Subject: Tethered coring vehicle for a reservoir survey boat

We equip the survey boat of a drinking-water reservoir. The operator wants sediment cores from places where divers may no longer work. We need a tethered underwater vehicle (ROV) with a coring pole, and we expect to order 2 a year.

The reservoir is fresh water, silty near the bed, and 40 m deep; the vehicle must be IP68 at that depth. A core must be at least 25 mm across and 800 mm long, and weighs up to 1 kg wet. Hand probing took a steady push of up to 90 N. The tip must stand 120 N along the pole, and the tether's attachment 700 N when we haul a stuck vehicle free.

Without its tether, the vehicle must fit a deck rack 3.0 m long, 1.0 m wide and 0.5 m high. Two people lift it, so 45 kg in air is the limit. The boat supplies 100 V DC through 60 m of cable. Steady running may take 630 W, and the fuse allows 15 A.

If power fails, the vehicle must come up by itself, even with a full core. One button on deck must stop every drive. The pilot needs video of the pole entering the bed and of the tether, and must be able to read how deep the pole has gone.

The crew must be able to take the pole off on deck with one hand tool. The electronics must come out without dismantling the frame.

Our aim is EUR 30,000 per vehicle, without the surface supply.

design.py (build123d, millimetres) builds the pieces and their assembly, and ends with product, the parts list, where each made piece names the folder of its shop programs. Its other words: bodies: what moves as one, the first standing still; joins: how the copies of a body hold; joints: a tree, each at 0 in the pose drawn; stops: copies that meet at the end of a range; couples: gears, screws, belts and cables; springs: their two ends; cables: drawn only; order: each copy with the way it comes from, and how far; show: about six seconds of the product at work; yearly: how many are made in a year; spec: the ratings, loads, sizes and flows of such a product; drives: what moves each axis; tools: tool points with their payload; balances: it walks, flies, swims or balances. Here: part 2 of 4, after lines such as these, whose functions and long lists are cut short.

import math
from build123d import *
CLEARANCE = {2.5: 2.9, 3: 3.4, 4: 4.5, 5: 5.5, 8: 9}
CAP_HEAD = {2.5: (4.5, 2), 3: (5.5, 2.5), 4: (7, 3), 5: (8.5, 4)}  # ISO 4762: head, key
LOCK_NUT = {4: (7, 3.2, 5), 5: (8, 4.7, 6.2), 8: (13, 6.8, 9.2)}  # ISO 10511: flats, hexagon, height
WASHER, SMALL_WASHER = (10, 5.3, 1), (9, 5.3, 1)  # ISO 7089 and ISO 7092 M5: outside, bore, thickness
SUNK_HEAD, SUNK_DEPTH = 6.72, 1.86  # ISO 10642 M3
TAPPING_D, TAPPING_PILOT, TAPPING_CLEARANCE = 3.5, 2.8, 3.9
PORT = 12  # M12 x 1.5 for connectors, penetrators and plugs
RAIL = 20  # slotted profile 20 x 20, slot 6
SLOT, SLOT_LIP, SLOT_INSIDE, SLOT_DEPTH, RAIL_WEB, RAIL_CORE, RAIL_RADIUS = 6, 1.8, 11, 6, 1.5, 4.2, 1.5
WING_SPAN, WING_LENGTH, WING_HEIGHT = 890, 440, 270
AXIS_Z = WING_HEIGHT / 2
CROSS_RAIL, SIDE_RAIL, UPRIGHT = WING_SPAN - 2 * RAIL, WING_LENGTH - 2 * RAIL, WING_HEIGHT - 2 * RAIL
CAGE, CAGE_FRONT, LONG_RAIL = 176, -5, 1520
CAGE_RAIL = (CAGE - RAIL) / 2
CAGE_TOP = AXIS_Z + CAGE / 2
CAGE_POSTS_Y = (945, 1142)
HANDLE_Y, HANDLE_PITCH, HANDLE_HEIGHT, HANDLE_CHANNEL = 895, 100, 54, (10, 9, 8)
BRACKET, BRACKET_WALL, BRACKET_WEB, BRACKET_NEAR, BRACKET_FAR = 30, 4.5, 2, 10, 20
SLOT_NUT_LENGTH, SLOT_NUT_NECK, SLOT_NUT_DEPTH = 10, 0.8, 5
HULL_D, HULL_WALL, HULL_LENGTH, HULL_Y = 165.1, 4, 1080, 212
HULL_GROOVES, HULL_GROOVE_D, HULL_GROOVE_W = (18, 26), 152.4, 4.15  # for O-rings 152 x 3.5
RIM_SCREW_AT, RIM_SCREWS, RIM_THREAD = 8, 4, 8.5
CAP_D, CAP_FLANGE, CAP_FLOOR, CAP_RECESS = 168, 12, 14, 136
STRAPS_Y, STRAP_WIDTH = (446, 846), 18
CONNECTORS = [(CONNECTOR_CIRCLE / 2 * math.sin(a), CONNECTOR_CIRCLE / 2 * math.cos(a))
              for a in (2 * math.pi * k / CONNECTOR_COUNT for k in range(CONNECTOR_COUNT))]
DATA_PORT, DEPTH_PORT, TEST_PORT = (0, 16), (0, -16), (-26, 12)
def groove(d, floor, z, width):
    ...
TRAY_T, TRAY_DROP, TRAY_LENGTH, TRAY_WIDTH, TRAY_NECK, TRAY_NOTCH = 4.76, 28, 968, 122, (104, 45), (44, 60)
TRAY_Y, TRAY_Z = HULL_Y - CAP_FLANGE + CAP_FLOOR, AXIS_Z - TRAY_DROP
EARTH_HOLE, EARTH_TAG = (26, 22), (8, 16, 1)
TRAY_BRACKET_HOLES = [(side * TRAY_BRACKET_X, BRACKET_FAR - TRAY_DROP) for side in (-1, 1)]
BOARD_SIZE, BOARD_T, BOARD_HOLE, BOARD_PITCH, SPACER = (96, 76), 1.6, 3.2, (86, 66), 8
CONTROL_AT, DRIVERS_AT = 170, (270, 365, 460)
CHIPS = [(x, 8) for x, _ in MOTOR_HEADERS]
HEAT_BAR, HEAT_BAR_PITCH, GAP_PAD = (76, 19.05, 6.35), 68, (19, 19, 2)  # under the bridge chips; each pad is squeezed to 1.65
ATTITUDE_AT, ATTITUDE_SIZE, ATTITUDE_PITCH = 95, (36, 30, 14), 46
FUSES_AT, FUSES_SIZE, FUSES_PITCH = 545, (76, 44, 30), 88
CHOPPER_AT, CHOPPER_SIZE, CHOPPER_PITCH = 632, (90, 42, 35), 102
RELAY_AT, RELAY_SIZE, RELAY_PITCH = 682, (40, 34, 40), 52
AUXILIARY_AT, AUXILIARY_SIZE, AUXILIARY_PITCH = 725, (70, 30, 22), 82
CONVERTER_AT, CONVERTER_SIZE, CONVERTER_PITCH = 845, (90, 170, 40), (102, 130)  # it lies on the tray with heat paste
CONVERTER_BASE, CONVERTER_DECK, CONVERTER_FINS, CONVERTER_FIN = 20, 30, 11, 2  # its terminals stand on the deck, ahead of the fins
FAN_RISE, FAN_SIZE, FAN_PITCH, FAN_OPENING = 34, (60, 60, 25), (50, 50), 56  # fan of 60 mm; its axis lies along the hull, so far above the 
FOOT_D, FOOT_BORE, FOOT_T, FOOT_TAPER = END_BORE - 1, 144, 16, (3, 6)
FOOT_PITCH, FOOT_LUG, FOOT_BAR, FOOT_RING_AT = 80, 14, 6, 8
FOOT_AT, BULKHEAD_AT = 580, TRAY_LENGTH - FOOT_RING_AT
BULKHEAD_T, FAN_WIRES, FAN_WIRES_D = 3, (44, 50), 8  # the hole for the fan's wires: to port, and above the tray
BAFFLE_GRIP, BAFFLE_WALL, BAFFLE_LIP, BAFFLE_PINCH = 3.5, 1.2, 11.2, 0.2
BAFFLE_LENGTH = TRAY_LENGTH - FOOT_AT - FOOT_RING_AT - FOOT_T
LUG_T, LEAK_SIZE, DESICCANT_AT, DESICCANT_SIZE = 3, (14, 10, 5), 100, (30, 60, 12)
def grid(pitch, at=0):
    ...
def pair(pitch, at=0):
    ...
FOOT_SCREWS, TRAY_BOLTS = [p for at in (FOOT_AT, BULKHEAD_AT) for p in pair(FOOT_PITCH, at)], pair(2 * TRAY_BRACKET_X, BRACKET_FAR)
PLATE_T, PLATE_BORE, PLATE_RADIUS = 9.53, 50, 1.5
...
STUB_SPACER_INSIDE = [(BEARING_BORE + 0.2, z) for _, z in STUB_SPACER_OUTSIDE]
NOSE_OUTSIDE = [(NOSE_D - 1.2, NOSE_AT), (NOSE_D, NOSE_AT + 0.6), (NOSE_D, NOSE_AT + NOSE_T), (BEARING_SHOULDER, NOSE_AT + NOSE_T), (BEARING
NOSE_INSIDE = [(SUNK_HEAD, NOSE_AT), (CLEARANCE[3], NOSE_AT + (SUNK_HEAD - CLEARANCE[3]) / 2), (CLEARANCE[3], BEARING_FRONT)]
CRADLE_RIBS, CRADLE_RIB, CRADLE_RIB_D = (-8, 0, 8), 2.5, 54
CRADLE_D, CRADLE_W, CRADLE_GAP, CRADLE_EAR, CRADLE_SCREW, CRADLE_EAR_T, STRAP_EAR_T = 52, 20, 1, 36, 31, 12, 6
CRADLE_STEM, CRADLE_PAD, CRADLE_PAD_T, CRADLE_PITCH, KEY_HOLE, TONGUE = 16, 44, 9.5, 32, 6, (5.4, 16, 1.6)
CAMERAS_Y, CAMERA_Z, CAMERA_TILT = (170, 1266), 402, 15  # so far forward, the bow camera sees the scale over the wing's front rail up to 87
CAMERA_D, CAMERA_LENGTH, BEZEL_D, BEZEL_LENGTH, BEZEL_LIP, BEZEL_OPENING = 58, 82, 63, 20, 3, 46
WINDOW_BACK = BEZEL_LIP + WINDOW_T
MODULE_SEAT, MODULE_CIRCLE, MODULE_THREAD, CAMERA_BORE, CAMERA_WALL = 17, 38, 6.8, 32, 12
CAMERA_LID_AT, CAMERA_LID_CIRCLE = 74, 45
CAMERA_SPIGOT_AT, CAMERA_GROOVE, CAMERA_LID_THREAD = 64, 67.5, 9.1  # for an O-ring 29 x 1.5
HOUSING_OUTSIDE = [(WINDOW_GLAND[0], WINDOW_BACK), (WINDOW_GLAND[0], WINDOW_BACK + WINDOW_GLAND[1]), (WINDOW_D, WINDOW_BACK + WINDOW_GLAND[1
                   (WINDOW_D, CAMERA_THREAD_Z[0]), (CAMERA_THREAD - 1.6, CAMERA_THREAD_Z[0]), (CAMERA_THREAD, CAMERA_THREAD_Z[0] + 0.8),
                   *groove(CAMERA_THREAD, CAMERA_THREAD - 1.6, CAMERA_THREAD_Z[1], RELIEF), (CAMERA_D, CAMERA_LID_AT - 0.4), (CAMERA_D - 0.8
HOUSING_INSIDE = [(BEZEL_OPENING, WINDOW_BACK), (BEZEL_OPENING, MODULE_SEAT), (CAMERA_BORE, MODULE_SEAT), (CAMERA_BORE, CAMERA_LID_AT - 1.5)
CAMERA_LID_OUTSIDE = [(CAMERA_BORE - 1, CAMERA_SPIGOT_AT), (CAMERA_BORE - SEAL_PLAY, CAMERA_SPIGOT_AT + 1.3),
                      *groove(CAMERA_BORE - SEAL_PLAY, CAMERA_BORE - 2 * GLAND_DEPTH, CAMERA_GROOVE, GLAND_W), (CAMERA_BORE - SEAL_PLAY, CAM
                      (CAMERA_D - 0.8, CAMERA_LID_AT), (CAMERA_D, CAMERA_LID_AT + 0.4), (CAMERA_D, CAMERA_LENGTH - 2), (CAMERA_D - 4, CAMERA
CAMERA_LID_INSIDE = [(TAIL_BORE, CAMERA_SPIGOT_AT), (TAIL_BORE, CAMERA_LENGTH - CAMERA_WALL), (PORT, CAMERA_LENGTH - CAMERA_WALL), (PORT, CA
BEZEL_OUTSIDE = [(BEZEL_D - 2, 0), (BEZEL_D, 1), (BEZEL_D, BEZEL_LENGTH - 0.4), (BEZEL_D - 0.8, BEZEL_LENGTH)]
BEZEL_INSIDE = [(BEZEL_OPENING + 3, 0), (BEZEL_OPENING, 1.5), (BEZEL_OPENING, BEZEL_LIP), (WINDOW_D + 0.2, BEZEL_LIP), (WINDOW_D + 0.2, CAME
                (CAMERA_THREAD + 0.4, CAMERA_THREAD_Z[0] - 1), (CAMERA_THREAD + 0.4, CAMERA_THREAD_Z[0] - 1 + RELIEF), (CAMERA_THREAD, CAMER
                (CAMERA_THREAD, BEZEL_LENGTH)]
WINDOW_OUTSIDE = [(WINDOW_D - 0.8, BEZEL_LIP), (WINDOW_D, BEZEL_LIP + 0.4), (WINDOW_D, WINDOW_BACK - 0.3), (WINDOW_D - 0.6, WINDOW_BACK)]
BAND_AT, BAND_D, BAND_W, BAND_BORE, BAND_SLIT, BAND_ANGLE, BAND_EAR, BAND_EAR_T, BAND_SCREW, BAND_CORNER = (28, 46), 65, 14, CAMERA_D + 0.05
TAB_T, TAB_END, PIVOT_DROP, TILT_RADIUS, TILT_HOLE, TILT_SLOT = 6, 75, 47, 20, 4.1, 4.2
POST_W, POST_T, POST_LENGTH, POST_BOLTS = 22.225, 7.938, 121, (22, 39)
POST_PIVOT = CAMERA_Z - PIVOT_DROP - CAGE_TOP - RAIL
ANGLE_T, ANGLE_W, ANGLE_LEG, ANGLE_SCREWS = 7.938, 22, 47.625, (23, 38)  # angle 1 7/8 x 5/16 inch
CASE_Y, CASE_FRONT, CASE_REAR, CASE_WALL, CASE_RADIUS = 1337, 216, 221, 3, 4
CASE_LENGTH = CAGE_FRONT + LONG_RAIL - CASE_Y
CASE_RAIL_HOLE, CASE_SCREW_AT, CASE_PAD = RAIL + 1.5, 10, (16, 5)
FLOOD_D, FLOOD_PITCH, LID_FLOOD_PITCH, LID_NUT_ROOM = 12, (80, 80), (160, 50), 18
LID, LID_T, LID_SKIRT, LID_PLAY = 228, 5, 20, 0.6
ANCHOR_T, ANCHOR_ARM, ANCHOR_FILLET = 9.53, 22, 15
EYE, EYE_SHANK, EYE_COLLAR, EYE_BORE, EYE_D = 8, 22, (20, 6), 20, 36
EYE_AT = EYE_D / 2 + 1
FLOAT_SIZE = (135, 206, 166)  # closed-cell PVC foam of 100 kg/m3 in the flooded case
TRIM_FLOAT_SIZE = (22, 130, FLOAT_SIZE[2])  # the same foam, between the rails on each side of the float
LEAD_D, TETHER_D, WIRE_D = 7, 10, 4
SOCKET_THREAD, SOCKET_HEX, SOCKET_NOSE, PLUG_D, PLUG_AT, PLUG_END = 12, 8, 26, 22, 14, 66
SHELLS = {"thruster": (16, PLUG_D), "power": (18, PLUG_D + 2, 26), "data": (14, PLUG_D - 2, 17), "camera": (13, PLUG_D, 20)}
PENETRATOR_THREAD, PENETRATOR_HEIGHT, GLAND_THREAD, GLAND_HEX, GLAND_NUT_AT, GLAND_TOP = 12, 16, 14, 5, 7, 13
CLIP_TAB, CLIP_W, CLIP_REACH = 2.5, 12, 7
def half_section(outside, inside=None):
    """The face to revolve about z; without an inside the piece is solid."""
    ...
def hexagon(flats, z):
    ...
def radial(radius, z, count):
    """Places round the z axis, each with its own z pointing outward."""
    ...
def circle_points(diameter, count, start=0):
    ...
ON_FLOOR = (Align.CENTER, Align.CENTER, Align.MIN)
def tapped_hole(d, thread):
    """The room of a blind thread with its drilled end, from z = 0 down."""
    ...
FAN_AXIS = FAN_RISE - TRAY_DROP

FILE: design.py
# ================================================================ corer
def make_bow_plate():
    with BuildPart() as plate:
        with BuildSketch():
            RectangleRounded(CAGE, CAGE, PLATE_RADIUS)
            Circle(PLATE_BORE / 2, mode=Mode.SUBTRACT)
            with Locations(*PLATE_HOLES):
                Circle(CLEARANCE[5] / 2, mode=Mode.SUBTRACT)
            with Locations(*FLANGE_HOLES):
                Circle(5 / 2, mode=Mode.SUBTRACT)
        extrude(amount=PLATE_T)
    return plate.part


def make_flange_ring():
    with BuildPart() as ring:
        revolve(half_section(RING_OUTSIDE, RING_INSIDE), Axis.Z)
        with Locations(*FLANGE_HOLES):
            Hole(CLEARANCE[5] / 2)
    return ring.part


def make_tube_flange():
    with BuildPart() as flange:
        revolve(half_section(FLANGE_OUTSIDE, FLANGE_INSIDE), Axis.Z)
        with Locations(*[Pos(x, y, 0) * Rot(180, 0, 0) for x, y in FLANGE_HOLES]):
            CounterBoreHole(CLEARANCE[5] / 2, HEAD_BORE / 2, FLANGE_SINK)
        with Locations(*[(x, y, FLANGE_T) for x, y in grid(HOLDER_PITCH)]):
            CounterBoreHole(CLEARANCE[5] / 2, HEAD_BORE / 2, HOLDER_SINK)
        with Locations(*circle_points(VENT_CIRCLE, VENTS)):
            Hole(VENT_D / 2)
    return flange.part


def make_holder_shim():
    with BuildPart() as shim:
        with BuildSketch():
            RectangleRounded(HOLDER, HOLDER, 1)
            Circle(CHAMBER / 2, mode=Mode.SUBTRACT)
            with Locations(*grid(HOLDER_PITCH)):
                Circle(CLEARANCE[5] / 2, mode=Mode.SUBTRACT)
        extrude(amount=SHIM_T)
    return shim.part


def make_tube_holder():
    """Takes the core tube from the front; behind its throat lies the chamber of the core valve."""
    bores = [(WIPER_D, 0), (WIPER_D, WIPER_SEAT), (HOLDER_BORE, WIPER_SEAT), (HOLDER_BORE, HOLDER_DEPTH), (THROAT, HOLDER_DEPTH),
             (THROAT, SEAT_Z), (CHAMBER, SEAT_Z), (CHAMBER, HOLDER_LENGTH)]
    with BuildPart() as holder:
        Box(HOLDER, HOLDER, HOLDER_LENGTH, align=ON_FLOOR)
        revolve(half_section(bores), Axis.Z, mode=Mode.SUBTRACT)
        for z in HOLDER_SCREWS_AT:
            with Locations(*radial(HOLDER / 2, z, 4)):
                Hole(5 / 2, HOLDER / 2)
        with Locations(*[(x, y, HOLDER_LENGTH) for x, y in grid(HOLDER_PITCH)]):
            add(tapped_hole(5, HOLDER_THREAD), mode=Mode.SUBTRACT)
    return holder.part


def make_root_seal():
    with BuildPart() as seal:
        with BuildSketch():
            Circle(ROOT_SEAL_D / 2)
            Circle(ROOT_SEAL_BORE / 2, mode=Mode.SUBTRACT)
        extrude(amount=ROOT_SEAL_T)
    return seal.part


def make_turned(outside, inside=None):
    with BuildPart() as piece:
        revolve(half_section(outside, inside), Axis.Z)
    return piece.part


def make_valve_poppet():
    """Its spring holds it on its seat in any attitude; it lifts at about 1.6 kPa, and on the way out the core's suction presses it tighter."""
    with BuildPart() as poppet:
        revolve(half_section(POPPET_OUTSIDE), Axis.Z)
        with BuildSketch(Plane.XY.offset(POPPET_SHOULDER)):
            Circle(2 * STEM_D)
            RegularPolygon(STEM_FLAT_AT, STEM_FLATS, major_radius=False, mode=Mode.SUBTRACT)
        extrude(amount=STEM_END - POPPET_SHOULDER, mode=Mode.SUBTRACT)
    return poppet.part


def make_valve_spring():
    return make_sleeve(SPRING_D, SPRING_D - 2 * SPRING_WIRE, SPRING_FITTED)


def make_tube_screw():
    """Its head seats on the holder; its dog stands in a seat of the core tube, just clear of the floor."""
    with BuildPart() as screw:
        revolve(half_section(TUBE_SCREW_OUTSIDE), Axis.Z)
        with Locations((0, 0, TUBE_SCREW_HEAD)):
            Hole(CAP_HEAD[5][1] / 2, TUBE_SCREW_SOCKET + 1.5)
        extrude(hexagon(CAP_HEAD[5][1], TUBE_SCREW_HEAD), -TUBE_SCREW_SOCKET, mode=Mode.SUBTRACT)
    return screw.part


def make_core_tube():
    """The scale that shows the depth of the push is a row of rings cut into the tube. The lower rear seat runs out to the end
    as a keyway: its screw stays in the holder, so that the tube goes home only with all its seats under their screws."""
    with BuildPart() as tube:
        revolve(half_section(TUBE_OUTSIDE, TUBE_INSIDE), Axis.Z)
        for z in DIMPLES_AT:
            with Locations(*radial(TUBE_D / 2 - DIMPLE_DEPTH, z, 4)):
                Cylinder(DIMPLE_D / 2, TUBE_WALL, align=ON_FLOOR, mode=Mode.SUBTRACT)
        with Locations(radial(TUBE_D / 2 - DIMPLE_DEPTH, DIMPLES_AT[-1], 4)[-1]):
            Box(TUBE_LENGTH - DIMPLES_AT[-1], DIMPLE_D, TUBE_WALL, align=(Align.MAX, Align.CENTER, Align.MIN), mode=Mode.SUBTRACT)
    return tube.part


def flight_flank():
    """Radius and half thickness of the flight, from inside its root to its rim."""
    root, half, cutter = SHOE_D / 2, (FLIGHT_LEAD - FLIGHT_GAP) / 2, FLIGHT_CUTTER / 2
    reach = lambda r: math.acos((r ** 2 + (root + cutter) ** 2 - cutter ** 2) / (2 * r * (root + cutter))) / (2 * math.pi)
    return [(root - 0.1, half), *[(r, half - FLIGHT_LEAD * reach(r)) for r in (*[root + h for h in FLIGHT_HEIGHTS], FLIGHT_D / 2)]]


def make_auger_shoe():
    """A bevelled cutting lip and two turns of right-handed flight."""
    start = FLIGHT_FROM - FLIGHT_LEAD / 2
    with BuildPart() as turn:
        with BuildLine() as path:
            Helix(FLIGHT_LEAD, FLIGHT_LEAD, SHOE_D / 2, center=(0, 0, start))
        with BuildSketch(Plane.XZ):
            with BuildLine():
                fore, back = (Spline(*[(r, start + side * half) for r, half in flight_flank()]) for side in (-1, 1))
                for end in (0, 1):
                    Line(fore @ end, back @ end)
            make_face()
        sweep(path=path.line, is_frenet=True)
    with BuildPart() as shoe:
        with Locations(*[(0, 0, k * FLIGHT_LEAD) for k in range(3)]):
            add(turn.part)
        split(bisect_by=Plane.XY.offset(FLIGHT_FROM), keep=Keep.TOP)
        split(bisect_by=Plane.XY.offset(FLIGHT_TO), keep=Keep.BOTTOM)
        for z, way in ((FLIGHT_FROM, -1), (FLIGHT_TO, 1)):
            with BuildSketch(Plane.XY.offset(z)):
                with BuildLine(mode=Mode.PRIVATE) as run_out:
                    CenterArc((0, 0), RUN_OUT_RADIUS, 180 + way * RUN_OUT_FROM, way * RUN_OUT_ARC)
                SlotArc(run_out.edge(), RUN_OUT_D)
                with PolarLocations(RUN_OUT_RADIUS + RUN_OUT_D / 2, 1, 180 + way * RUN_OUT_FROM):
                    Rectangle(RUN_OUT_D, RUN_OUT_D)
            extrude(amount=RUN_OUT_DEPTH, both=True, mode=Mode.SUBTRACT)
        revolve(half_section(SHOE_OUTSIDE, SHOE_INSIDE), Axis.Z)
    return shoe.part


# ================================================================ thruster
MOTOR_HOLES, PIN_HOLES = circle_points(MOTOR_CIRCLE, ROLLERS, 60), circle_points(ROLLER_CIRCLE, ROLLERS)


def make_motor_can():
    with BuildPart() as can:
        revolve(half_section(CAN_OUTSIDE, CAN_INSIDE), Axis.Z)
        with Locations(*[Pos(x, y, CAN_FRONT) * Rot(180, 0, 0) for x, y in MOTOR_HOLES]):
            CounterBoreHole(CLEARANCE[2.5] / 2, MOTOR_HEAD_BORE / 2, MOTOR_SEAT - CAN_FRONT, MOTOR_FACE - CAN_FRONT)
        with Locations(*[Pos(x, y, CAN_FRONT) * Rot(180, 0, 0) for x, y in PIN_HOLES]):
            CounterSinkHole(PIN_FOOT / 2, PIN_FOOT / 2 + PIN_LEAD_IN, PIN_DEPTH, 90)
            Hole(PIN_FOOT / 2 - 0.1, PIN_DEPTH + 1)
    return can.part


def make_sealed_cover():
    """The thin wall through which the magnets drive; its stub carries both bearings of the propeller."""
    with BuildPart() as cover:
        revolve(half_section(COVER_OUTSIDE, COVER_INSIDE), Axis.Z)
        with Locations(Pos(0, 0, COVER_OUTSIDE[0][1]) * Rot(180, 0, 0)):
            add(tapped_hole(3, NOSE_THREAD), mode=Mode.SUBTRACT)
    return cover.part


def make_tail_cap():
    with BuildPart() as cap:
        revolve(half_section(TAIL_OUTSIDE, TAIL_INSIDE), Axis.Z)
        with Locations(*radial(CAN_D / 2, KNOB_AT, 1)):
            Hole(KNOB_SPOT / 2, CAN_D / 2 - KNOB_SEAT)
        with Locations(*radial(KNOB_SEAT, KNOB_AT, 1)):
            CounterBoreHole(KNOB_SCREW / 2, KNOB_GLAND[0] / 2, KNOB_GLAND[1], KNOB_SEAT - 5)
    return cap.part


def make_port_knob():
    """Closes the port through which the can is leak-tested."""
    return make_turned(KNOB_OUTSIDE)


def make_core_shaft():
    with BuildPart() as shaft:
        revolve(half_section(CORE_SHAFT_OUTSIDE, CORE_SHAFT_INSIDE), Axis.Z)
        with Locations(*radial(CORE_HUB_D / 2, SET_SCREW_AT, 1)):
            Hole(3 / 2, CORE_HUB_D / 2)
    return shaft.part


def make_pin_plate():
    """Ties the free ends of the roller pins, and holds the bearing of the core shaft's tip."""
    with BuildPart() as plate:
        with BuildSketch():
            Circle(PIN_PLATE_D / 2)
            Circle(SMALL_SEAT / 2, mode=Mode.SUBTRACT)
        extrude(amount=PIN_PLATE_T)
        with Locations(*[(x, y, PIN_PLATE_T) for x, y in PIN_HOLES]):
            CounterSinkHole(PIN_TIP / 2, PIN_TIP / 2 + PIN_LEAD_IN, counter_sink_angle=90)
    return plate.part


def make_roller_pin():
    return make_turned(PIN_OUTSIDE)


HUB_HOLES, FLUSH_HOLES = circle_points(HUB_CIRCLE, HUB_SCREWS), circle_points(HUB_CIRCLE, HUB_SCREWS, 180 / HUB_SCREWS)


def make_bearing_carrier():
    """A cup that holds the magnet ring clear of the cover. Its one bore takes a bearing from each end, and the propeller is screwed over it."""
    with BuildPart() as carrier:
        revolve(half_section(CARRIER_OUTSIDE, CARRIER_INSIDE), Axis.Z)
        with Locations(*[Pos(x, y, CARRIER_STEPS[0]) * Rot(180, 0, 0) for x, y in HUB_HOLES]):
            add(tapped_hole(3, HUB_THREAD), mode=Mode.SUBTRACT)
        with Locations(*FLUSH_HOLES):
            Hole(FLUSH_D / 2)
        with Locations((0, 0, MAGNET_END)):
            Box(CARRIER_D, KEY[0] + 0.2, KEY[2] + 0.2, align=(Align.MIN, Align.CENTER, Align.MAX), mode=Mode.SUBTRACT)
    return carrier.part


def make_stub_spacer():
    return make_turned(STUB_SPACER_OUTSIDE, STUB_SPACER_INSIDE)


def make_nose_disc():
    return make_turned(NOSE_OUTSIDE, NOSE_INSIDE)


def make_propeller(hand):
    with BuildPart() as blade:
        for radius, chord, thickness in BLADE_SECTIONS:
            with BuildSketch(Plane.YZ.offset(radius)):
                with Locations((0, BLADE_AT)):
                    SlotOverall(chord, thickness, rotation=hand * math.degrees(math.atan(PROPELLER_PITCH / (2 * math.pi * radius))))
        loft()
        Cylinder(PROPELLER_D / 2, HUB_END, align=ON_FLOOR, rotation=(0, 0, 180), mode=Mode.INTERSECT)
    nose, web, cup = (d + HUB_PLAY for d in (CARRIER_NOSE, CARRIER_WEB, CARRIER_D))
    bores = [(nose, 0), (nose, CARRIER_STEPS[0]), (web, CARRIER_STEPS[0]),
             (web, CARRIER_STEPS[1] - 0.4), (cup, CARRIER_STEPS[1] - 0.4), (cup, HUB_END)]
    with BuildPart() as propeller:
        Cylinder(CAN_D / 2, HUB_END, align=ON_FLOOR, rotation=(0, 0, 180))
        fillet(propeller.edges().filter_by(GeomType.CIRCLE).sort_by(Axis.Z)[0], HUB_NOSE)
        with PolarLocations(0, BLADES):
            add(blade.part)
        revolve(half_section(bores), Axis.Z, mode=Mode.SUBTRACT)
        with Locations(*[Pos(x, y, 0) * Rot(180, 0, 0) for x, y in HUB_HOLES]):
            CounterBoreHole(CLEARANCE[3] / 2, HUB_HEAD_BORE / 2, HUB_SEAT, CARRIER_STEPS[0])
        with Locations(*FLUSH_HOLES):
            Hole(FLUSH_D / 2)
    return propeller.part


def make_right_propeller():
    return make_propeller(1)


def make_left_propeller():
    return make_propeller(-1)

def make_duct():
    """A nozzle with a flared lip, on three struts and a slit collar."""
    outer, inner, lip = DUCT_D / 2, DUCT_BORE / 2, (DUCT_D - DUCT_BORE) / 4
    with BuildPart() as duct:
        with BuildSketch(Plane.XZ):
            with BuildLine():
                ThreePointArc((inner, lip), (inner + lip, 0), (outer, lip))
                Line((outer, lip), (outer, DUCT_FLARE_AT))
                TangentArc((outer, DUCT_FLARE_AT), (outer + DUCT_FLARE, DUCT_LENGTH), tangent=(0, 1))
                Line((outer + DUCT_FLARE, DUCT_LENGTH), (inner + DUCT_FLARE, DUCT_LENGTH))
                TangentArc((inner, DUCT_FLARE_AT), (inner + DUCT_FLARE, DUCT_LENGTH), tangent=(0, 1))
                Line((inner, DUCT_FLARE_AT), (inner, lip))
            make_face()
        revolve(axis=Axis.Z)
        with BuildSketch(Plane.XY.offset(COLLAR_FROM)):
            with PolarLocations(0, STRUTS, 60):
                Rectangle(outer - 0.2, STRUT_T, align=(Align.MIN, Align.CENTER))
        extrude(amount=DUCT_LENGTH - COLLAR_FROM - 1)
        with Locations((0, 0, COLLAR_FROM)):
            Cylinder(COLLAR_D / 2, COLLAR_TO - COLLAR_FROM, align=ON_FLOOR)
        with Locations((0, -1.5, COLLAR_SCREW[1])):
            Box(COLLAR_SCREW[0] + 5, 17, 10, align=(Align.MIN, Align.CENTER, Align.CENTER))
        Hole(COLLAR_BORE / 2)
        Box(COLLAR_SCREW[0] + 6, COLLAR_SLIT, 2 * COLLAR_TO, align=(Align.MIN, Align.CENTER, Align.CENTER), mode=Mode.SUBTRACT)
        with Locations(COLLAR_SCREW_PLACE):
            CounterBoreHole(TAPPING_PILOT / 2, TAPPING_CLEARANCE / 2, 7, 17)
        with Locations((0, 0, lip + 1)), PolarLocations(outer - 1, 2, SEAM_ANGLE):
            Box(SEAM_H + 1, SEAM_W, DUCT_LENGTH - lip - 2, align=(Align.MIN, Align.CENTER, Align.MIN))
        with PolarLocations(outer + SEAM_H, 2, SEAM_ANGLE):
            Box(SEAM_H, 1, 2 * DUCT_FLARE_AT, mode=Mode.SUBTRACT)
        with PolarLocations(outer, 2, SEAM_ANGLE):
            Box(2 * SEAM_W, *SEAM_NOTCH, align=ON_FLOOR, mode=Mode.SUBTRACT)
        with Locations(*[Rot(0, 0, SEAM_ANGLE) * place for place in radial(outer, SEAM_HEAD_AT, 2)]):
            Cylinder(SEAM_HEAD / 2, SEAM_H + 1.2, align=ON_FLOOR)
    return duct.part


COLLAR_SCREW_PLACE = Pos(COLLAR_SCREW[0], 7, COLLAR_SCREW[1]) * Rot(-90, 0, 0)


def half_clamp(ear):
    """Half a ring with two ears, on the +x side of the can."""
    with BuildSketch() as outline:
        Circle(CRADLE_D / 2)
        Rectangle(2 * (CRADLE_GAP / 2 + ear), 2 * CRADLE_EAR)
        Circle(CLAMP_BORE / 2, mode=Mode.SUBTRACT)
        split(bisect_by=Plane.YZ.offset(CRADLE_GAP / 2))
    return outline.sketch


def clamp_ribs():
    with BuildPart() as ribs:
        with Locations(*[(0, 0, z) for z in CRADLE_RIBS]):
            Cylinder(CRADLE_RIB_D / 2, CRADLE_RIB)
        Hole(CRADLE_D / 2 - 1)
        split(bisect_by=Plane.YZ.offset(CRADLE_GAP / 2 + 1))
    return ribs.part


def make_cradle(slot_angle):
    """Holds a thruster off an upright; the tongue of its pad lies in the slot, and a key reaches both screws through the ring."""
    with BuildPart() as cradle:
        extrude(half_clamp(CRADLE_EAR_T), CRADLE_W / 2, both=True)
        add(clamp_ribs())
        with Locations((THRUSTER_REACH, 0, 0)):
            Box(THRUSTER_REACH - CLAMP_BORE / 2 - 1, CRADLE_STEM, CRADLE_W, align=(Align.MAX, Align.CENTER, Align.CENTER))
        pad = Plane.YZ.offset(THRUSTER_REACH).rotated((slot_angle, 0, 0))
        with BuildSketch(pad):
            RectangleRounded(CRADLE_PAD, RAIL, 2)
        extrude(amount=-CRADLE_PAD_T)
        with BuildSketch(pad):
            Rectangle(TONGUE[1], TONGUE[0])
        extrude(amount=TONGUE[2])
        with Locations(*[pad * Pos(x, 0, -THRUSTER_REACH) * Rot(180, 0, 0) for x, _ in pair(CRADLE_PITCH)]):
            CounterBoreHole(CLEARANCE[5] / 2, KEY_HOLE / 2, CRADLE_D / 2, THRUSTER_REACH)
        with Locations(*[Pos(0, y, 0) * Rot(0, -90, 0) for y in (-CRADLE_SCREW, CRADLE_SCREW)]):
            Hole(TAPPING_PILOT / 2, CRADLE_EAR_T + CRADLE_GAP)
    return cradle.part


def make_surge_cradle():
    return make_cradle(0)


def make_heave_cradle():
    return make_cradle(90)


def make_cradle_strap():
    with BuildPart() as strap:
        extrude(half_clamp(STRAP_EAR_T), CRADLE_W / 2, both=True)
        add(clamp_ribs())
        with Locations(*[Pos(0, y, 0) * Rot(0, 90, 0) for y in (-CRADLE_SCREW, CRADLE_SCREW)]):
            Hole(TAPPING_CLEARANCE / 2)
    return strap.part


# ================================================================ cameras
def make_camera_housing():
    with BuildPart() as housing:
        revolve(half_section(HOUSING_OUTSIDE, HOUSING_INSIDE), Axis.Z)
        with Locations(*[Pos(x, y, MODULE_SEAT) * Rot(180, 0, 0) for x, y in MODULE_HOLES]):
            add(tapped_hole(3, MODULE_THREAD), mode=Mode.SUBTRACT)
        with Locations(*[(x, y, CAMERA_LID_AT) for x, y in CAMERA_LID_HOLES]):
            add(tapped_hole(4, CAMERA_LID_THREAD), mode=Mode.SUBTRACT)
    return housing.part


MODULE_HOLES, CAMERA_LID_HOLES = circle_points(MODULE_CIRCLE, 2, 45), circle_points(CAMERA_LID_CIRCLE, 2, -45)


def make_camera_lid():
    """Carries the socket. It is pushed in without turning, once the socket's pigtail is plugged on to the module."""
    with BuildPart() as lid:
        revolve(half_section(CAMERA_LID_OUTSIDE, CAMERA_LID_INSIDE), Axis.Z)
        with Locations(*CAMERA_LID_HOLES):
            Hole(CLEARANCE[4] / 2)
    return lid.part


def make_camera_bezel():
    return make_turned(BEZEL_OUTSIDE, BEZEL_INSIDE)


def make_camera_window():
    return make_turned(WINDOW_OUTSIDE)


BAND_SCREW_PLACE = Rot(0, 0, BAND_ANGLE) * Pos(BAND_SCREW, BAND_SLIT / 2 + BAND_EAR_T, BAND_W / 2) * Rot(-90, 0, 0)


def band_outline():
    with BuildSketch() as outline:
        Circle(BAND_D / 2)
        Rectangle(TAB_T, TAB_END, align=(Align.CENTER, Align.MAX))
        with Locations(Rot(0, 0, BAND_ANGLE)):
            Rectangle(BAND_EAR, BAND_SLIT + 2 * BAND_EAR_T, align=(Align.MIN, Align.CENTER))
        fillet([v for v in outline.vertices() if abs(math.hypot(v.X, v.Y) - BAND_D / 2) < 0.01 and v.Y < -1], BAND_CORNER)
        Circle(BAND_BORE / 2, mode=Mode.SUBTRACT)
        with Locations(Rot(0, 0, BAND_ANGLE)):
            Rectangle(BAND_EAR + 1, BAND_SLIT, align=(Align.MIN, Align.CENTER), mode=Mode.SUBTRACT)
    return outline.sketch


def make_camera_band():
    """A slit collar round the housing, with the tab on which the camera tilts."""
    with BuildPart() as band:
        extrude(band_outline(), BAND_W)
        with Locations(BAND_SCREW_PLACE):
            CounterBoreHole(4 / 2, CLEARANCE[4] / 2, BAND_EAR_T + 1, BAND_SLIT + 2 * BAND_EAR_T)
        with Locations(*[Pos(TAB_T / 2, -drop, BAND_W / 2) * Rot(0, 90, 0) for drop in (PIVOT_DROP, PIVOT_DROP + TILT_RADIUS)]):
            Hole(TILT_HOLE / 2, TAB_T)
    return band.part


def make_camera_post():
    with BuildPart() as post:
        with BuildSketch():
            Rectangle(POST_LENGTH, POST_W, align=(Align.MIN, Align.CENTER))
            with Locations(*[(at, 0) for at in POST_BOLTS]):
                Circle(CLEARANCE[4] / 2, mode=Mode.SUBTRACT)
            with Locations((POST_PIVOT, 0)):
                Circle(TILT_HOLE / 2, mode=Mode.SUBTRACT)
            with BuildLine(mode=Mode.PRIVATE) as way:
                CenterArc((POST_PIVOT, 0), TILT_RADIUS, 180 - CAMERA_TILT, 2 * CAMERA_TILT)
            SlotArc(way.edge(), TILT_SLOT, mode=Mode.SUBTRACT)
        extrude(amount=POST_T)
    return post.part


def make_post_angle():
    with BuildPart() as angle:
        with BuildSketch(Plane.XZ):
            Polygon((0, 0), (ANGLE_LEG, 0), (ANGLE_LEG, ANGLE_T), (ANGLE_T, ANGLE_T), (ANGLE_T, ANGLE_LEG), (0, ANGLE_LEG), align=None)
        extrude(amount=ANGLE_W / 2, both=True)
        with Locations(*[(x, 0, ANGLE_T) for x in ANGLE_SCREWS]):
            Hole(CLEARANCE[5] / 2)
        with Locations(*[Pos(0, 0, at) * Rot(0, 90, 0) for at in POST_BOLTS]):
            Hole(CLEARANCE[4] / 2)
    return angle.part


# ================================================================ stern
RAIL_GRID = grid((2 * CAGE_RAIL, 2 * CAGE_RAIL))


def make_stern_case():
    """A flooded tub that slides over the long rails and holds the float."""
    with BuildPart() as case:
        for z, size in ((0, CASE_FRONT), (CASE_LENGTH - LID_SKIRT, CASE_REAR), (CASE_LENGTH, CASE_REAR)):
            with BuildSketch(Plane.XY.offset(z)):
                RectangleRounded(size, size, CASE_RADIUS)
        loft(ruled=True)
        for z, size in ((CASE_WALL, CASE_FRONT), (CASE_LENGTH - LID_SKIRT, CASE_REAR), (CASE_LENGTH, CASE_REAR)):
            with BuildSketch(Plane.XY.offset(z)):
                RectangleRounded(size - 2 * CASE_WALL, size - 2 * CASE_WALL, CASE_RADIUS - 2)
        loft(ruled=True, mode=Mode.SUBTRACT)
        wall = CASE_REAR / 2 - CASE_WALL
        with BuildPart(mode=Mode.PRIVATE) as pad:
            with BuildSketch(Plane.XZ):
                Polygon((wall + 1, CASE_LENGTH - LID_SKIRT - 2 * CASE_PAD[1]), (wall + 1, CASE_LENGTH), (wall - CASE_PAD[1], CASE_LENGTH),
                        (wall - CASE_PAD[1], CASE_LENGTH - LID_SKIRT), align=None)
            extrude(amount=CASE_PAD[0] / 2, both=True)
        with Locations(*CASE_PADS):
            add(pad.part)
        with Locations(*[place * radial(CASE_REAR / 2, CASE_LENGTH - CASE_SCREW_AT, 1)[0] for place in CASE_PADS]):
            Hole(TAPPING_PILOT / 2, CASE_WALL + CASE_PAD[1])
        with BuildSketch():
            with Locations(*RAIL_GRID):
                RectangleRounded(CASE_RAIL_HOLE, CASE_RAIL_HOLE, 1)
            with Locations(*grid(FLOOD_PITCH)):
                Circle(FLOOD_D / 2)
        extrude(amount=CASE_WALL, mode=Mode.SUBTRACT)
    return case.part


CASE_PADS = [Rot(0, 0, turn) * Pos(0, at, 0) for turn in (90, 270) for at in (-CAGE / 2, CAGE / 2)]


def make_stern_lid():
    with BuildPart() as lid:
        with BuildSketch(Plane.XY.offset(-LID_SKIRT)):
            RectangleRounded(LID, LID, CASE_RADIUS + 3)
        extrude(amount=LID_SKIRT + LID_T)
        chamfer(lid.faces().sort_by(Axis.Z)[-1].edges(), 1)
        with BuildSketch():
            RectangleRounded(CASE_REAR + LID_PLAY, CASE_REAR + LID_PLAY, CASE_RADIUS)
        extrude(amount=-LID_SKIRT, mode=Mode.SUBTRACT)
        with Locations(*RAIL_GRID):
            Hole(CLEARANCE[5] / 2)
        with Locations(*grid(LID_FLOOD_PITCH)):
            Hole(FLOOD_D / 2)
        Hole(LID_NUT_ROOM / 2)
        with Locations(*[place * radial(LID / 2, -CASE_SCREW_AT, 1)[0] for place in CASE_PADS]):
            Hole(TAPPING_CLEARANCE / 2, CASE_WALL + 1)
    return lid.part


def make_tether_anchor():
    """A cross that leads the tether's pull from an eye on the tube's axis into the ends of the four long rails."""
    with BuildPart() as anchor:
        with BuildSketch() as outline:
            for turn in (45, -45):
                SlotCenterToCenter(2 * math.hypot(*RAIL_GRID[0]), ANCHOR_ARM, rotation=turn)
            fillet([v for v in outline.vertices() if math.hypot(v.X, v.Y) < ANCHOR_ARM], ANCHOR_FILLET)
            Circle(CLEARANCE[EYE] / 2, mode=Mode.SUBTRACT)
            with Locations(*RAIL_GRID):
                Circle(CLEARANCE[5] / 2, mode=Mode.SUBTRACT)
        extrude(amount=ANCHOR_T)
    return anchor.part


def make_float():
    with BuildPart() as block:
        Box(*FLOAT_SIZE, align=ON_FLOOR)
    return block.part


def make_trim_float():
    """Gives the spare lift by which the vehicle rises with a full core when its drives stop. It is glued on with epoxy once the vehicle is trimmed."""
    with BuildPart() as slab:
        Box(*TRIM_FLOAT_SIZE, align=ON_FLOOR)
    return slab.part


# ================================================================ bought pieces
def shank(d, length):
    return [(0.76 * d, -length), (d, 0.12 * d - length), (d, 0)]


def make_cap_screw(d, length):
    head, key = CAP_HEAD[d]
    with BuildPart() as screw:
        revolve(half_section([*shank(d, length), (head, 0), (head, 0.9 * d), (head - 0.16 * d, d)]), Axis.Z)
        extrude(hexagon(key, d), -0.55 * d, mode=Mode.SUBTRACT)
    return screw.part


def make_sunk_screw(length):
    with BuildPart() as screw:
        revolve(half_section([*shank(3, length)[:2], (3, -SUNK_DEPTH), (SUNK_HEAD, 0)]), Axis.Z)
        extrude(hexagon(2, 0), -1.3, mode=Mode.SUBTRACT)
    return screw.part


def make_set_screw(length):
    with BuildPart() as screw:
        revolve(half_section(shank(3, length)), Axis.Z)
        extrude(hexagon(1.5, 0), -1.2, mode=Mode.SUBTRACT)
    return screw.part


def make_tapping_screw(length):
    with BuildPart() as screw:
        revolve(half_section([(0.7, -length), (TAPPING_D, 2.8 - length), (TAPPING_D, 0), (6.6, 0), (6.6, 1.7), (4.5, 2.9)]), Axis.Z)
        with Locations((0, 0, 2.9)):
            Box(3.6, 0.8, 3, mode=Mode.SUBTRACT)
            Box(0.8, 3.6, 3, mode=Mode.SUBTRACT)
    return screw.part


def make_lock_nut(d):
    flats, body, height = LOCK_NUT[d]
    with BuildPart() as nut:
        extrude(hexagon(flats, 0), body)
        Cylinder(0.46 * flats, height, align=ON_FLOOR)
        Hole(d / 2)
    return nut.part


def make_o_ring(bore, cord):
    with BuildPart() as ring:
        Torus((bore + cord) / 2, cord / 2)
    return ring.part


def make_sleeve(outer, bore, length):
    return make_turned([(outer, 0), (outer, length)], [(bore, 0), (bore, length)])


def make_inner_ring(bore, races, width, proud=0):
    """The inner ring of a ball bearing, with its row of balls as a ridge."""
    start, end = -proud, width + proud
    return make_turned([(races[0], start), *groove(races[0], races[1] + 0.6, 0.3 * width, 0.4 * width), (races[0], end)],
                       [(bore + 0.2, start), (bore, start + 0.1), (bore, end - 0.1), (bore + 0.2, end)])


def make_outer_ring(d, races, width, flange=None):
    start = [(flange[0], 0), flange, (d, flange[1])] if flange else [(d - 0.2, 0), (d, 0.1)]
    return make_turned([*start, (d, width - 0.1), (d - 0.2, width)],
                       [(races[1], 0), *groove(races[1], races[1] + 0.8, 0.3 * width - 0.05, 0.4 * width + 0.1), (races[1], width)])


def make_magnet_roller():
    """Ground with a seat for a bearing in each end."""
    back = ROLLER_LENGTH - SMALL_W
    return make_turned([(ROLLER_D, 0), (ROLLER_D, ROLLER_LENGTH)],
                       [(SMALL_SEAT, 0), (SMALL_SEAT, SMALL_W), (ROLLER_BORE, SMALL_W), (ROLLER_BORE, back), (SMALL_SEAT, back), (SMALL_SEAT, ROLLER_LENGTH)])


def make_lifting_eye():
    with BuildPart() as bolt:
        revolve(half_section([*shank(EYE, EYE_SHANK), (EYE_COLLAR[0], 0), (EYE_COLLAR[0], EYE_COLLAR[1] / 2), (EYE_COLLAR[0] - 4, EYE_COLLAR[1])]), Axis.Z)
        with Locations(Pos(0, 0, EYE_AT) * Rot(0, 90, 0)):
            Torus((EYE_D + EYE_BORE) / 4, (EYE_D - EYE_BORE) / 4)
    return bolt.part


def make_earth_tag():
    with BuildPart() as tag:
        with BuildSketch():
            with Locations((0, (EARTH_TAG[1] - EARTH_TAG[0]) / 2)):
                SlotOverall(EARTH_TAG[1], EARTH_TAG[0], rotation=90)
            Circle(CLEARANCE[4] / 2, mode=Mode.SUBTRACT)
        extrude(amount=EARTH_TAG[2])
    return tag.part


def make_corner_bracket():
    """A die-cast gusset; its legs lie along x and y."""
    with BuildPart() as bracket:
        Cylinder(BRACKET, RAIL, 90, align=(Align.MIN, Align.MIN, Align.CENTER))
        with Locations((BRACKET_WALL, BRACKET_WALL)):
            Box(BRACKET, BRACKET, RAIL - 2 * BRACKET_WEB, align=(Align.MIN, Align.MIN, Align.CENTER), mode=Mode.SUBTRACT)
        for leg, way in ((Plane.XZ, -1), (Plane.YZ, 1)):
            with BuildSketch(leg):
                with Locations(((BRACKET_NEAR + BRACKET_FAR) / 2, 0)):
                    SlotCenterToCenter(BRACKET_FAR - BRACKET_NEAR, CLEARANCE[5])
            extrude(amount=way * BRACKET_WALL, mode=Mode.SUBTRACT)
    return bracket.part


def make_slot_nut():
    """Lies along x in a slot of the face z = 0."""
    half = [(3.3, -SLOT_NUT_DEPTH), (SLOT_INSIDE / 2 - 0.3, -3.1), (SLOT_INSIDE / 2 - 0.3, -SLOT_LIP), (SLOT / 2 - 0.1, -SLOT_LIP), (SLOT / 2 - 0.1, -SLOT_NUT_NECK)]
    with BuildPart() as nut:
        with BuildSketch(Plane.YZ):
            Polygon(*half, *[(-y, z) for y, z in reversed(half)], align=None)
        extrude(amount=SLOT_NUT_LENGTH / 2, both=True)
        Hole(5 / 2)
    return nut.part


def make_handle():
    reach = HANDLE_PITCH / 2
    with BuildPart() as handle:
        with BuildSketch(Plane.XZ) as bow:
            Polygon((-reach - 11, 0), (reach + 11, 0), (reach + 7, HANDLE_HEIGHT), (-reach - 7, HANDLE_HEIGHT), align=None)
            fillet(bow.vertices().group_by(Axis.Y)[-1], 16)
            RectangleRounded(HANDLE_PITCH - 16, 2 * (HANDLE_HEIGHT - 8), 6, mode=Mode.SUBTRACT)
        extrude(amount=RAIL / 2, both=True)
        fillet([e for face in handle.faces().filter_by(Axis.Y) for e in face.edges() if e.center().Z > 0.1], 3)
        with Locations(*[(x, 0, HANDLE_CHANNEL[2]) for x, _ in pair(HANDLE_PITCH + 2 * HANDLE_CHANNEL[0])]):
            Box(HANDLE_CHANNEL[0], HANDLE_CHANNEL[1], HANDLE_HEIGHT, align=ON_FLOOR, mode=Mode.SUBTRACT)
        with Locations(*[Pos(x, 0, 0) * Rot(180, 0, 0) for x, _ in pair(HANDLE_PITCH)]):
            Hole(5 / 2, 13)
    return handle.part


def make_hull_strap():
    with BuildPart() as strap:
        Cylinder(HULL_D / 2 + 1.2, STRAP_WIDTH)
        with Locations(Rot(0, 0, 20) * Pos(0, HULL_D / 2, 0)):
            Box(20, 10, STRAP_WIDTH + 4)
        Hole(HULL_D / 2)
    return strap.part


def motor_plug_section():
    with BuildSketch(Plane.XY.offset(MOTOR_REAR)) as section:
        Circle(MOTOR_PLUG[0] / 2)
        split(bisect_by=Plane.YZ.offset(MOTOR_PLUG[1]), keep=Keep.BOTTOM)
    return section.sketch


def make_motor_stator():
    rear = MOTOR_REAR
    outside = [(MOTOR_PILOT - 0.03, MOTOR_FACE - 2), (MOTOR_PILOT - 0.03, MOTOR_FACE), (MOTOR_D - 0.8, MOTOR_FACE), (MOTOR_D, MOTOR_FACE + 0.4),
               (MOTOR_D, rear), (16, rear), (16, rear + MOTOR_SOCKET)]
    inside = [(MOTOR_SHAFT + 0.05, MOTOR_FACE - 2), (MOTOR_SHAFT + 0.05, MOTOR_FACE + 8), (27, MOTOR_FACE + 8), (27, rear - 10),
              (MOTOR_SHAFT + 0.05, rear - 10), (MOTOR_SHAFT + 0.05, rear - 2), (0, rear - 2), (0, rear + MOTOR_SOCKET)]
    with BuildPart() as stator:
        revolve(half_section(outside, inside), Axis.Z)
        extrude(motor_plug_section(), MOTOR_SOCKET, mode=Mode.SUBTRACT)
        with Locations(*[Pos(x, y, MOTOR_FACE) * Rot(180, 0, 0) for x, y in MOTOR_HOLES]):
            Hole(2.5 / 2, 6)
    return stator.part


def make_motor_plug():
    with BuildPart() as plug:
        extrude(motor_plug_section(), MOTOR_PLUG[2])
    return plug.part


def make_motor_rotor():
    rear = MOTOR_REAR
    shaft = MOTOR_SHAFT - 0.01
    with BuildPart() as rotor:
        revolve(half_section([(shaft - 0.6, MOTOR_SHAFT_END + 1), (shaft, MOTOR_SHAFT_END + 1.3), (shaft, MOTOR_FACE + 8.05), (8, MOTOR_FACE + 8.05), (8, MOTOR_FACE + 10),
                              (26, MOTOR_FACE + 10), (26, rear - 18), (10, rear - 18), (10, rear - 10.05), (shaft, rear - 10.05), (shaft, rear - 3)]), Axis.Z)
        with Locations((MOTOR_SHAFT / 2 - MOTOR_FLAT, 0, CORE_HUB_END)):
            Box(1, MOTOR_SHAFT, CORE_HUB_END, align=(Align.MIN, Align.CENTER, Align.MAX), mode=Mode.SUBTRACT)
    return rotor.part


def make_magnet_ring():
    with BuildPart() as ring:
        Cylinder(MAGNET_D / 2, MAGNET_END - MAGNET_AT, align=ON_FLOOR)
        with Locations((0, 0, MAGNET_END - MAGNET_AT)):
            Box(MAGNET_D / 2 + KEY[1], KEY[0], KEY[2], align=(Align.MIN, Align.CENTER, Align.MAX))
        Hole(MAGNET_BORE / 2)
    return ring.part


def make_fitting(thread, flats, hex_height, body, bore=0):
    """A bulkhead fitting that seals on z = 0 with a bonded ring: thread below, hexagon and body above."""
    with BuildPart() as fitting:
        revolve(half_section([(PORT - 2, -thread), (PORT, 1 - thread), (PORT, hex_height), *body]), Axis.Z)
        extrude(hexagon(flats, 0), hex_height)
        if bore:
            Hole(bore / 2)
    return fitting.part


def make_socket(service):
    nose = SHELLS[service][0]
    return make_fitting(SOCKET_THREAD, max(19, nose + 3), SOCKET_HEX, [(nose, SOCKET_HEX), (nose, SOCKET_NOSE)])


def make_penetrator():
    """The body of a compression gland: the lead slides and turns freely in it until the nut is tightened."""
    return make_fitting(PENETRATOR_THREAD, 19, GLAND_HEX, [(GLAND_THREAD, GLAND_HEX), (GLAND_THREAD, GLAND_TOP)], LEAD_D + 0.2)


def make_penetrator_nut():
    with BuildPart() as nut:
        extrude(hexagon(17, GLAND_NUT_AT), GLAND_TOP - GLAND_NUT_AT)
        revolve(half_section([(16.6, GLAND_TOP), (16.6, PENETRATOR_HEIGHT - 2), (13, PENETRATOR_HEIGHT)]), Axis.Z)
        with Locations(Pos(0, 0, GLAND_NUT_AT) * Rot(180, 0, 0)):
            CounterBoreHole(LEAD_D / 2, GLAND_THREAD / 2, GLAND_TOP - GLAND_NUT_AT)
    return nut.part


def make_plug(service):
    nose, sleeve = SHELLS[service][:2]
    with BuildPart() as plug:
        revolve(half_section([(sleeve - 1, PLUG_AT), (sleeve, PLUG_AT + 0.5), (sleeve, PLUG_END - 12), (sleeve - 4, PLUG_END - 8), (13, PLUG_END - 8), (12, PLUG_END)],
                             [(nose, PLUG_AT), (nose, SOCKET_NOSE), (0, SOCKET_NOSE), (0, PLUG_END)]), Axis.Z)
    return plug.part


INLINE_LENGTH = 60


def make_inline_connector(service):
    d = SHELLS[service][2]
    return make_turned([(12, 0), (13, 4), (d - 1, 4), (d, 5), (d, INLINE_LENGTH - 5), (d - 1, INLINE_LENGTH - 4), (13, INLINE_LENGTH - 4), (12, INLINE_LENGTH)])


def make_clip(d):
    """A P-clip: its eye lies along y, beside the screw."""
    with BuildPart() as clip:
        with BuildSketch(Plane.XZ):
            with Locations((CLIP_REACH + d / 2, d / 2 + 1)):
                Circle(d / 2 + 1)
            with Locations((-CLIP_REACH + 1, 0)):
                Rectangle(2 * CLIP_REACH + d / 2 - 1, CLIP_TAB, align=Align.MIN)
            with Locations((CLIP_REACH + d / 2, d / 2 + 1)):
                Circle(d / 2, mode=Mode.SUBTRACT)
        extrude(amount=CLIP_W / 2, both=True)
        Hole(CLEARANCE[5] / 2)
    return clip.part


def make_unit(size, holes, d):
    """A boxed electric unit on a flange with screw holes."""
    with BuildPart() as unit:
        Box(*size, align=ON_FLOOR)
        chamfer(unit.edges().group_by(Axis.Z)[-1], 1.5)
        Box(2 * holes[-1][0] + 3 * d, size[1], LUG_T, align=ON_FLOOR)
        with Locations(*holes):
            Hole(CLEARANCE[d] / 2)
    return unit.part


def make_converter():
    """Its fins run along the hull."""
    width, length, height = CONVERTER_SIZE
    with BuildPart() as converter:
        add(make_unit((width, length, CONVERTER_BASE), grid(CONVERTER_PITCH), 4))
        with Locations((0, CONVERTER_DECK / 2 - 2, CONVERTER_BASE)), GridLocations((width - 10) / (CONVERTER_FINS - 1), 0, CONVERTER_FINS, 1):
            Box(CONVERTER_FIN, length - CONVERTER_DECK, height - CONVERTER_BASE, align=ON_FLOOR)
    return converter.part


def make_side_baffle():
    """A soft channel that is pushed on to the tray's edge, at x = 0; its lip lies against the hull."""
    half = TRAY_T / 2 + BAFFLE_WALL
    with BuildPart() as baffle:
        with BuildSketch():
            with Locations((-BAFFLE_GRIP, 0)):
                Rectangle(BAFFLE_GRIP + BAFFLE_WALL, 2 * half, align=(Align.MIN, Align.CENTER))
                Rectangle(BAFFLE_GRIP, TRAY_T - BAFFLE_PINCH, align=(Align.MIN, Align.CENTER), mode=Mode.SUBTRACT)
            Rectangle(BAFFLE_LIP, BAFFLE_WALL, align=(Align.MIN, Align.CENTER))
        extrude(amount=BAFFLE_LENGTH / 2, both=True)
    return baffle.part


def make_fan():
    with BuildPart() as fan:
        with BuildSketch():
            RectangleRounded(*FAN_SIZE[:2], 4)
            Circle(FAN_OPENING / 2, mode=Mode.SUBTRACT)
            Circle(FAN_OPENING / 4)
            with Locations(*grid(FAN_PITCH)):
                Circle(CLEARANCE[4] / 2, mode=Mode.SUBTRACT)
        extrude(amount=FAN_SIZE[2])
        with Locations((0, 0, FAN_SIZE[2] - 3)), PolarLocations(0, 2, 0, 180):
            Box(FAN_OPENING + 1, 3, 3, align=ON_FLOOR)
    return fan.part


def make_spacer():
    with BuildPart() as spacer:
        extrude(hexagon(5.5, 0), SPACER)
        revolve(half_section(shank(3, 5)), Axis.Z)
        with Locations((0, 0, SPACER)):
            Hole(3 / 2, SPACER - 2)
    return spacer.part


def make_camera_module():
    with BuildPart() as module:
        revolve(half_section([(24, WINDOW_BACK + 1), (25, WINDOW_BACK + 1.5), (25, MODULE_SEAT - 2), (BEZEL_OPENING - 1, MODULE_SEAT - 2), (BEZEL_OPENING - 1, MODULE_SEAT),
                              (CAMERA_BORE - 2, MODULE_SEAT), (CAMERA_BORE - 2, MODULE_END)]), Axis.Z)
        with Locations(Pos(0, 0, WINDOW_BACK + 1) * Rot(180, 0, 0)):
            CounterSinkHole(3, 9, 4, 140)
        with Locations(*MODULE_HOLES):
            Hole(CLEARANCE[3] / 2)
    return module.part


MODULE_END = 50


def make_pack(size):
    with BuildPart() as pack:
        Box(*size, align=ON_FLOOR)
    return pack.part


# ================================================================ where each copy stands, and the order in which it goes in
X, Y, Z = Vector(1, 0, 0), Vector(0, 1, 0), Vector(0, 0, 1)
PLACES, RAILS, JOINS, ORDER = {}, {}, [], []
BODIES, JOINTS, COUPLES, DRIVES, STOPS = {"frame": []}, [], [], [], []


def at(origin, z_dir, x_dir=None):
    z_dir = Vector(z_dir)
    return Plane(Vector(origin), x_dir if x_dir is not None else (Y if abs(z_dir.X) > 0.9 else X), z_dir).location


def aft(y, x=0, z=AXIS_Z):
    """Its own z points aft and its own y up."""
    return at((x, y, z), Y, -X)


def own_z(place):
    return Plane(place).z_dir


def copy(piece, place):
    PLACES.setdefault(piece, []).append(place)
    return f"{piece}-{len(PLACES[piece])}"


def put(copies, way=None, travel=30):
    step = {"put": [copies] if isinstance(copies, str) else copies}
    return step if way is None else {**step, "from": list(Vector(way).normalized()), "travel": travel}


def built_aside(name, steps, way, travel):
    return [{"group": name, "steps": steps}, put("@" + name, way, travel)]


def driven(piece, places, travel=40, aside=None):
    """Screws that go in along their own axes, one step for each way; aside is the move by which they come in from the open."""
    ways = {}
    for place in places:
        ways.setdefault(tuple(round(v, 3) + 0 for v in own_z(place)), []).append(copy(piece, place))
    if aside is not None:
        return [{"put": copies, "path": [list(Vector(way) * travel), list(aside)]} for way, copies in ways.items()]
    return [put(copies, way, travel) for way, copies in ways.items()]


def rail(piece, start, along, length, holes=None):
    """Sets a rail down; its slot nuts are listed as they are asked for."""
    name = copy(piece, at(start, along, None if holes is None else holes.cross(along)))
    RAILS[name] = {"along": along, "length": length, "nuts": [], "clips": []}
    return name


def slot_nut(name, spot, normal):
    RAILS[name]["nuts"].append(copy("Slot nut", at(spot, normal, RAILS[name]["along"])))


def to_slot(screw, name, spots, normal, grip, aside=None):
    """Screws on washers that hold a thickness of grip down on a rail."""
    for spot in spots:
        slot_nut(name, spot, normal)
    return [step for piece, rise in (("Washer M5", grip), (screw, grip + WASHER[2]))
            for step in driven(piece, [at(spot + normal * rise, normal) for spot in spots], 20, aside)]


def loaded(name):
    """The steps that slide a rail's nuts in from its end, and screw its clips on."""
    return [put(name), put(RAILS[name]["nuts"], RAILS[name]["along"], RAILS[name]["length"] + RAIL), *RAILS[name]["clips"]]


def lay(name, way, travel=40):
    return built_aside(name.lower(), loaded(name), way, travel)


def corner(spot, a, rail_a, b, rail_b, reach_b=BRACKET_FAR):
    """A bracket with one leg along a on rail_a and the other along b on rail_b."""
    spot = Vector(spot)
    steps = [put(copy("Corner bracket", at(spot, a.cross(b), a)), a + b)]
    for name, leg, normal, reach in ((rail_b, b, a, reach_b), (rail_a, a, b, BRACKET_FAR)):
        if name:
            slot_nut(name, spot + leg * reach, normal)
            steps += driven("Screw M5x10", [at(spot + leg * reach + normal * BRACKET_WALL, normal)], 11, (a + b) * BRACKET)
    return steps


SIDES, LEVELS = (-1, 1), (-1, 1)
WING_X, INNER_X, HALF = (WING_SPAN - RAIL) / 2, (CAGE + RAIL) / 2, RAIL / 2
WING_YS = (HALF, WING_LENGTH - HALF)
CRADLE_Y = SURGE_Y + CRADLE_AT
level_z = lambda j: AXIS_Z + j * (WING_HEIGHT - RAIL) / 2
inner_z = lambda j: AXIS_Z + j * UPRIGHT / 2

long_rails = {(i, j): rail("Long rail", (i * CAGE_RAIL, CAGE_FRONT, AXIS_Z + j * CAGE_RAIL), Y, LONG_RAIL) for i in SIDES for j in LEVELS}
cage_posts = {(i, y): rail("Cage post", (i * INNER_X, y, AXIS_Z - CAGE / 2), Z, CAGE) for i in SIDES for y in CAGE_POSTS_Y}
inner_uprights = {(i, y): rail("Upright", (i * INNER_X, y, RAIL), Z, UPRIGHT) for i in SIDES for y in WING_YS}
side_uprights = {i: rail("Upright", (i * WING_X, CRADLE_Y, RAIL), Z, UPRIGHT) for i in SIDES}
rear_uprights = {i: rail("Upright", (i * HEAVE_X, WING_YS[1], RAIL), Z, UPRIGHT) for i in SIDES}
cross_rails = {(y, j): rail("Cross rail", (-CROSS_RAIL / 2, y, level_z(j)), X, CROSS_RAIL) for y in WING_YS for j in LEVELS}
corner_posts = {(i, y): rail("Corner post", (i * WING_X, y, 0), Z, WING_HEIGHT) for i in SIDES for y in WING_YS}
side_rails = {(i, j): rail("Side rail", (i * WING_X, RAIL, level_z(j)), Y, SIDE_RAIL) for i in SIDES for j in LEVELS}
camera_rails = {y: rail("Camera rail", (-CAGE / 2, y, CAGE_TOP + HALF), X, CAGE, Z) for y in CAMERAS_Y}
handle_rail = rail("Handle rail", (-CAGE / 2, HANDLE_Y, CAGE_TOP + HALF), X, CAGE, Z)

# ---------------------------------------------------------------- hull and tray
front = aft(HULL_Y)
cap_face = front * Pos(0, 0, -CAP_FLANGE)
rear = at((0, HULL_Y + HULL_LENGTH, AXIS_Z), -Y, X)
tray = Pos(0, TRAY_Y, TRAY_Z)
OUTWARD = Rot(180, 0, 0)


def sealed(piece, place):
    """A spigot with its two O-rings."""
    return [put(copy(piece, place)),
            *[put(copy("Hull O-ring", place * Pos(0, 0, z + HULL_GROOVE_W / 2)), own_z(place), 40) for z in HULL_GROOVES]]


def rim_screws(place):
    return driven("Screw M4x10", [place * p for p in radial(HULL_D / 2, RIM_SCREW_AT, RIM_SCREWS)], 20)


def unit(piece, y, holes, screw):
    return [put(copy(piece, tray * Pos(0, y, 0)), Z, 60), *driven(screw, [tray * Pos(x, y + v, LUG_T) for x, v in holes], 60)]


port_place = lambda port: cap_face * Pos(*port) * OUTWARD

electrics = sealed("Front cap", front)
SOCKETS = {("Bulkhead socket", "Cable plug"): CONNECTORS[1:], ("Power socket", "Power plug"): CONNECTORS[:1], ("Data socket", "Data plug"): [DATA_PORT]}
electrics += [step for (socket, _), ports in SOCKETS.items() for step in driven(socket, [port_place(p) for p in ports])]
EARTH_PLACE = front * Pos(*EARTH_HOLE, CAP_FLOOR - CAP_FLANGE)
electrics += [put(copy("Earth tag", EARTH_PLACE), Y, 50), *driven("Screw M4x8", [EARTH_PLACE * Pos(0, 0, EARTH_TAG[2])])]
electrics += driven("Depth sensor", [port_place(DEPTH_PORT)]) + driven("Test plug", [port_place(TEST_PORT)])
LEAK_PLACE = front * Pos(0, -46, CAP_FLOOR - CAP_FLANGE)
electrics += [put(copy("Leak probe", LEAK_PLACE), Y, 50)]
JOINS += [["Leak probe-1", "Front cap-1", "glue"]]
for x, _ in TRAY_BRACKET_HOLES:
    electrics += corner((x, TRAY_Y, TRAY_Z), Y, None, Z, None)
electrics += driven("Screw M5x12", [at((x, TRAY_Y + BRACKET_WALL, AXIS_Z + z), Y) for x, z in TRAY_BRACKET_HOLES])
electrics += [put(copy("Tray", tray * Pos(0, 0, -TRAY_T)), Y, 60)]
electrics += driven("Screw M5x16", [tray * Pos(*p, BRACKET_WALL) for p in TRAY_BOLTS], 17)
electrics += driven("Lock nut M5", [tray * Pos(*p, -TRAY_T) * OUTWARD for p in TRAY_BOLTS], 10)
bulkhead = aft(TRAY_Y + BULKHEAD_AT)
fan = bulkhead * Pos(0, FAN_AXIS, FOOT_RING_AT + BULKHEAD_T)
blower = [put(copy("Fan bulkhead", bulkhead)), put(copy("Fan", fan), Y), *driven("Screw M4x35", [fan * Pos(*p, FAN_SIZE[2]) for p in grid(FAN_PITCH)]),
          *driven("Lock nut M4", [fan * Pos(*p, -BULKHEAD_T) * OUTWARD for p in grid(FAN_PITCH)], 15)]
electrics += [put(copy("Tray foot", aft(TRAY_Y + FOOT_AT)), Y, TRAY_LENGTH - FOOT_AT + FOOT_T), *built_aside("blower", blower, Y, 30)]
electrics += driven("Tapping screw 3.5x16", [tray * Pos(*p) for p in FOOT_SCREWS])
for y in DRIVERS_AT:
    bar = copy("Heat bar", tray * Pos(0, y + CHIPS[0][1], 0))
    pads = [copy("Gap pad", tray * Pos(x, y + v, HEAT_BAR[2])) for x, v in CHIPS]
    electrics += [put(bar, Z), *driven("Screw M3x10", [tray * Pos(*p, -TRAY_T) * OUTWARD for p in pair(HEAT_BAR_PITCH, y + CHIPS[0][1])]), put(pads, Z)]
    JOINS += [[pad, bar, "glue"] for pad in pads]
for piece, y in (("Control board", CONTROL_AT), *[("Driver board", y) for y in DRIVERS_AT]):
    electrics += driven("Board spacer", [tray * Pos(*p) for p in grid(BOARD_PITCH, y)])
    electrics += [put(copy(piece, tray * Pos(0, y, SPACER)), Z)]
    electrics += driven("Screw M3x6", [tray * Pos(*p, SPACER + BOARD_T) for p in grid(BOARD_PITCH, y)])
electrics += unit("Attitude sensor", ATTITUDE_AT, pair(ATTITUDE_PITCH), "Screw M3x8")
electrics += unit("Fuse block", FUSES_AT, pair(FUSES_PITCH), "Screw M4x8")
electrics += unit("Brake chopper", CHOPPER_AT, pair(CHOPPER_PITCH), "Screw M4x8")
electrics += unit("Stop relay", RELAY_AT, pair(RELAY_PITCH), "Screw M4x8")
electrics += unit("Converter", CONVERTER_AT, grid(CONVERTER_PITCH), "Screw M4x8")
electrics += unit("Control converter", AUXILIARY_AT, pair(AUXILIARY_PITCH), "Screw M4x8")
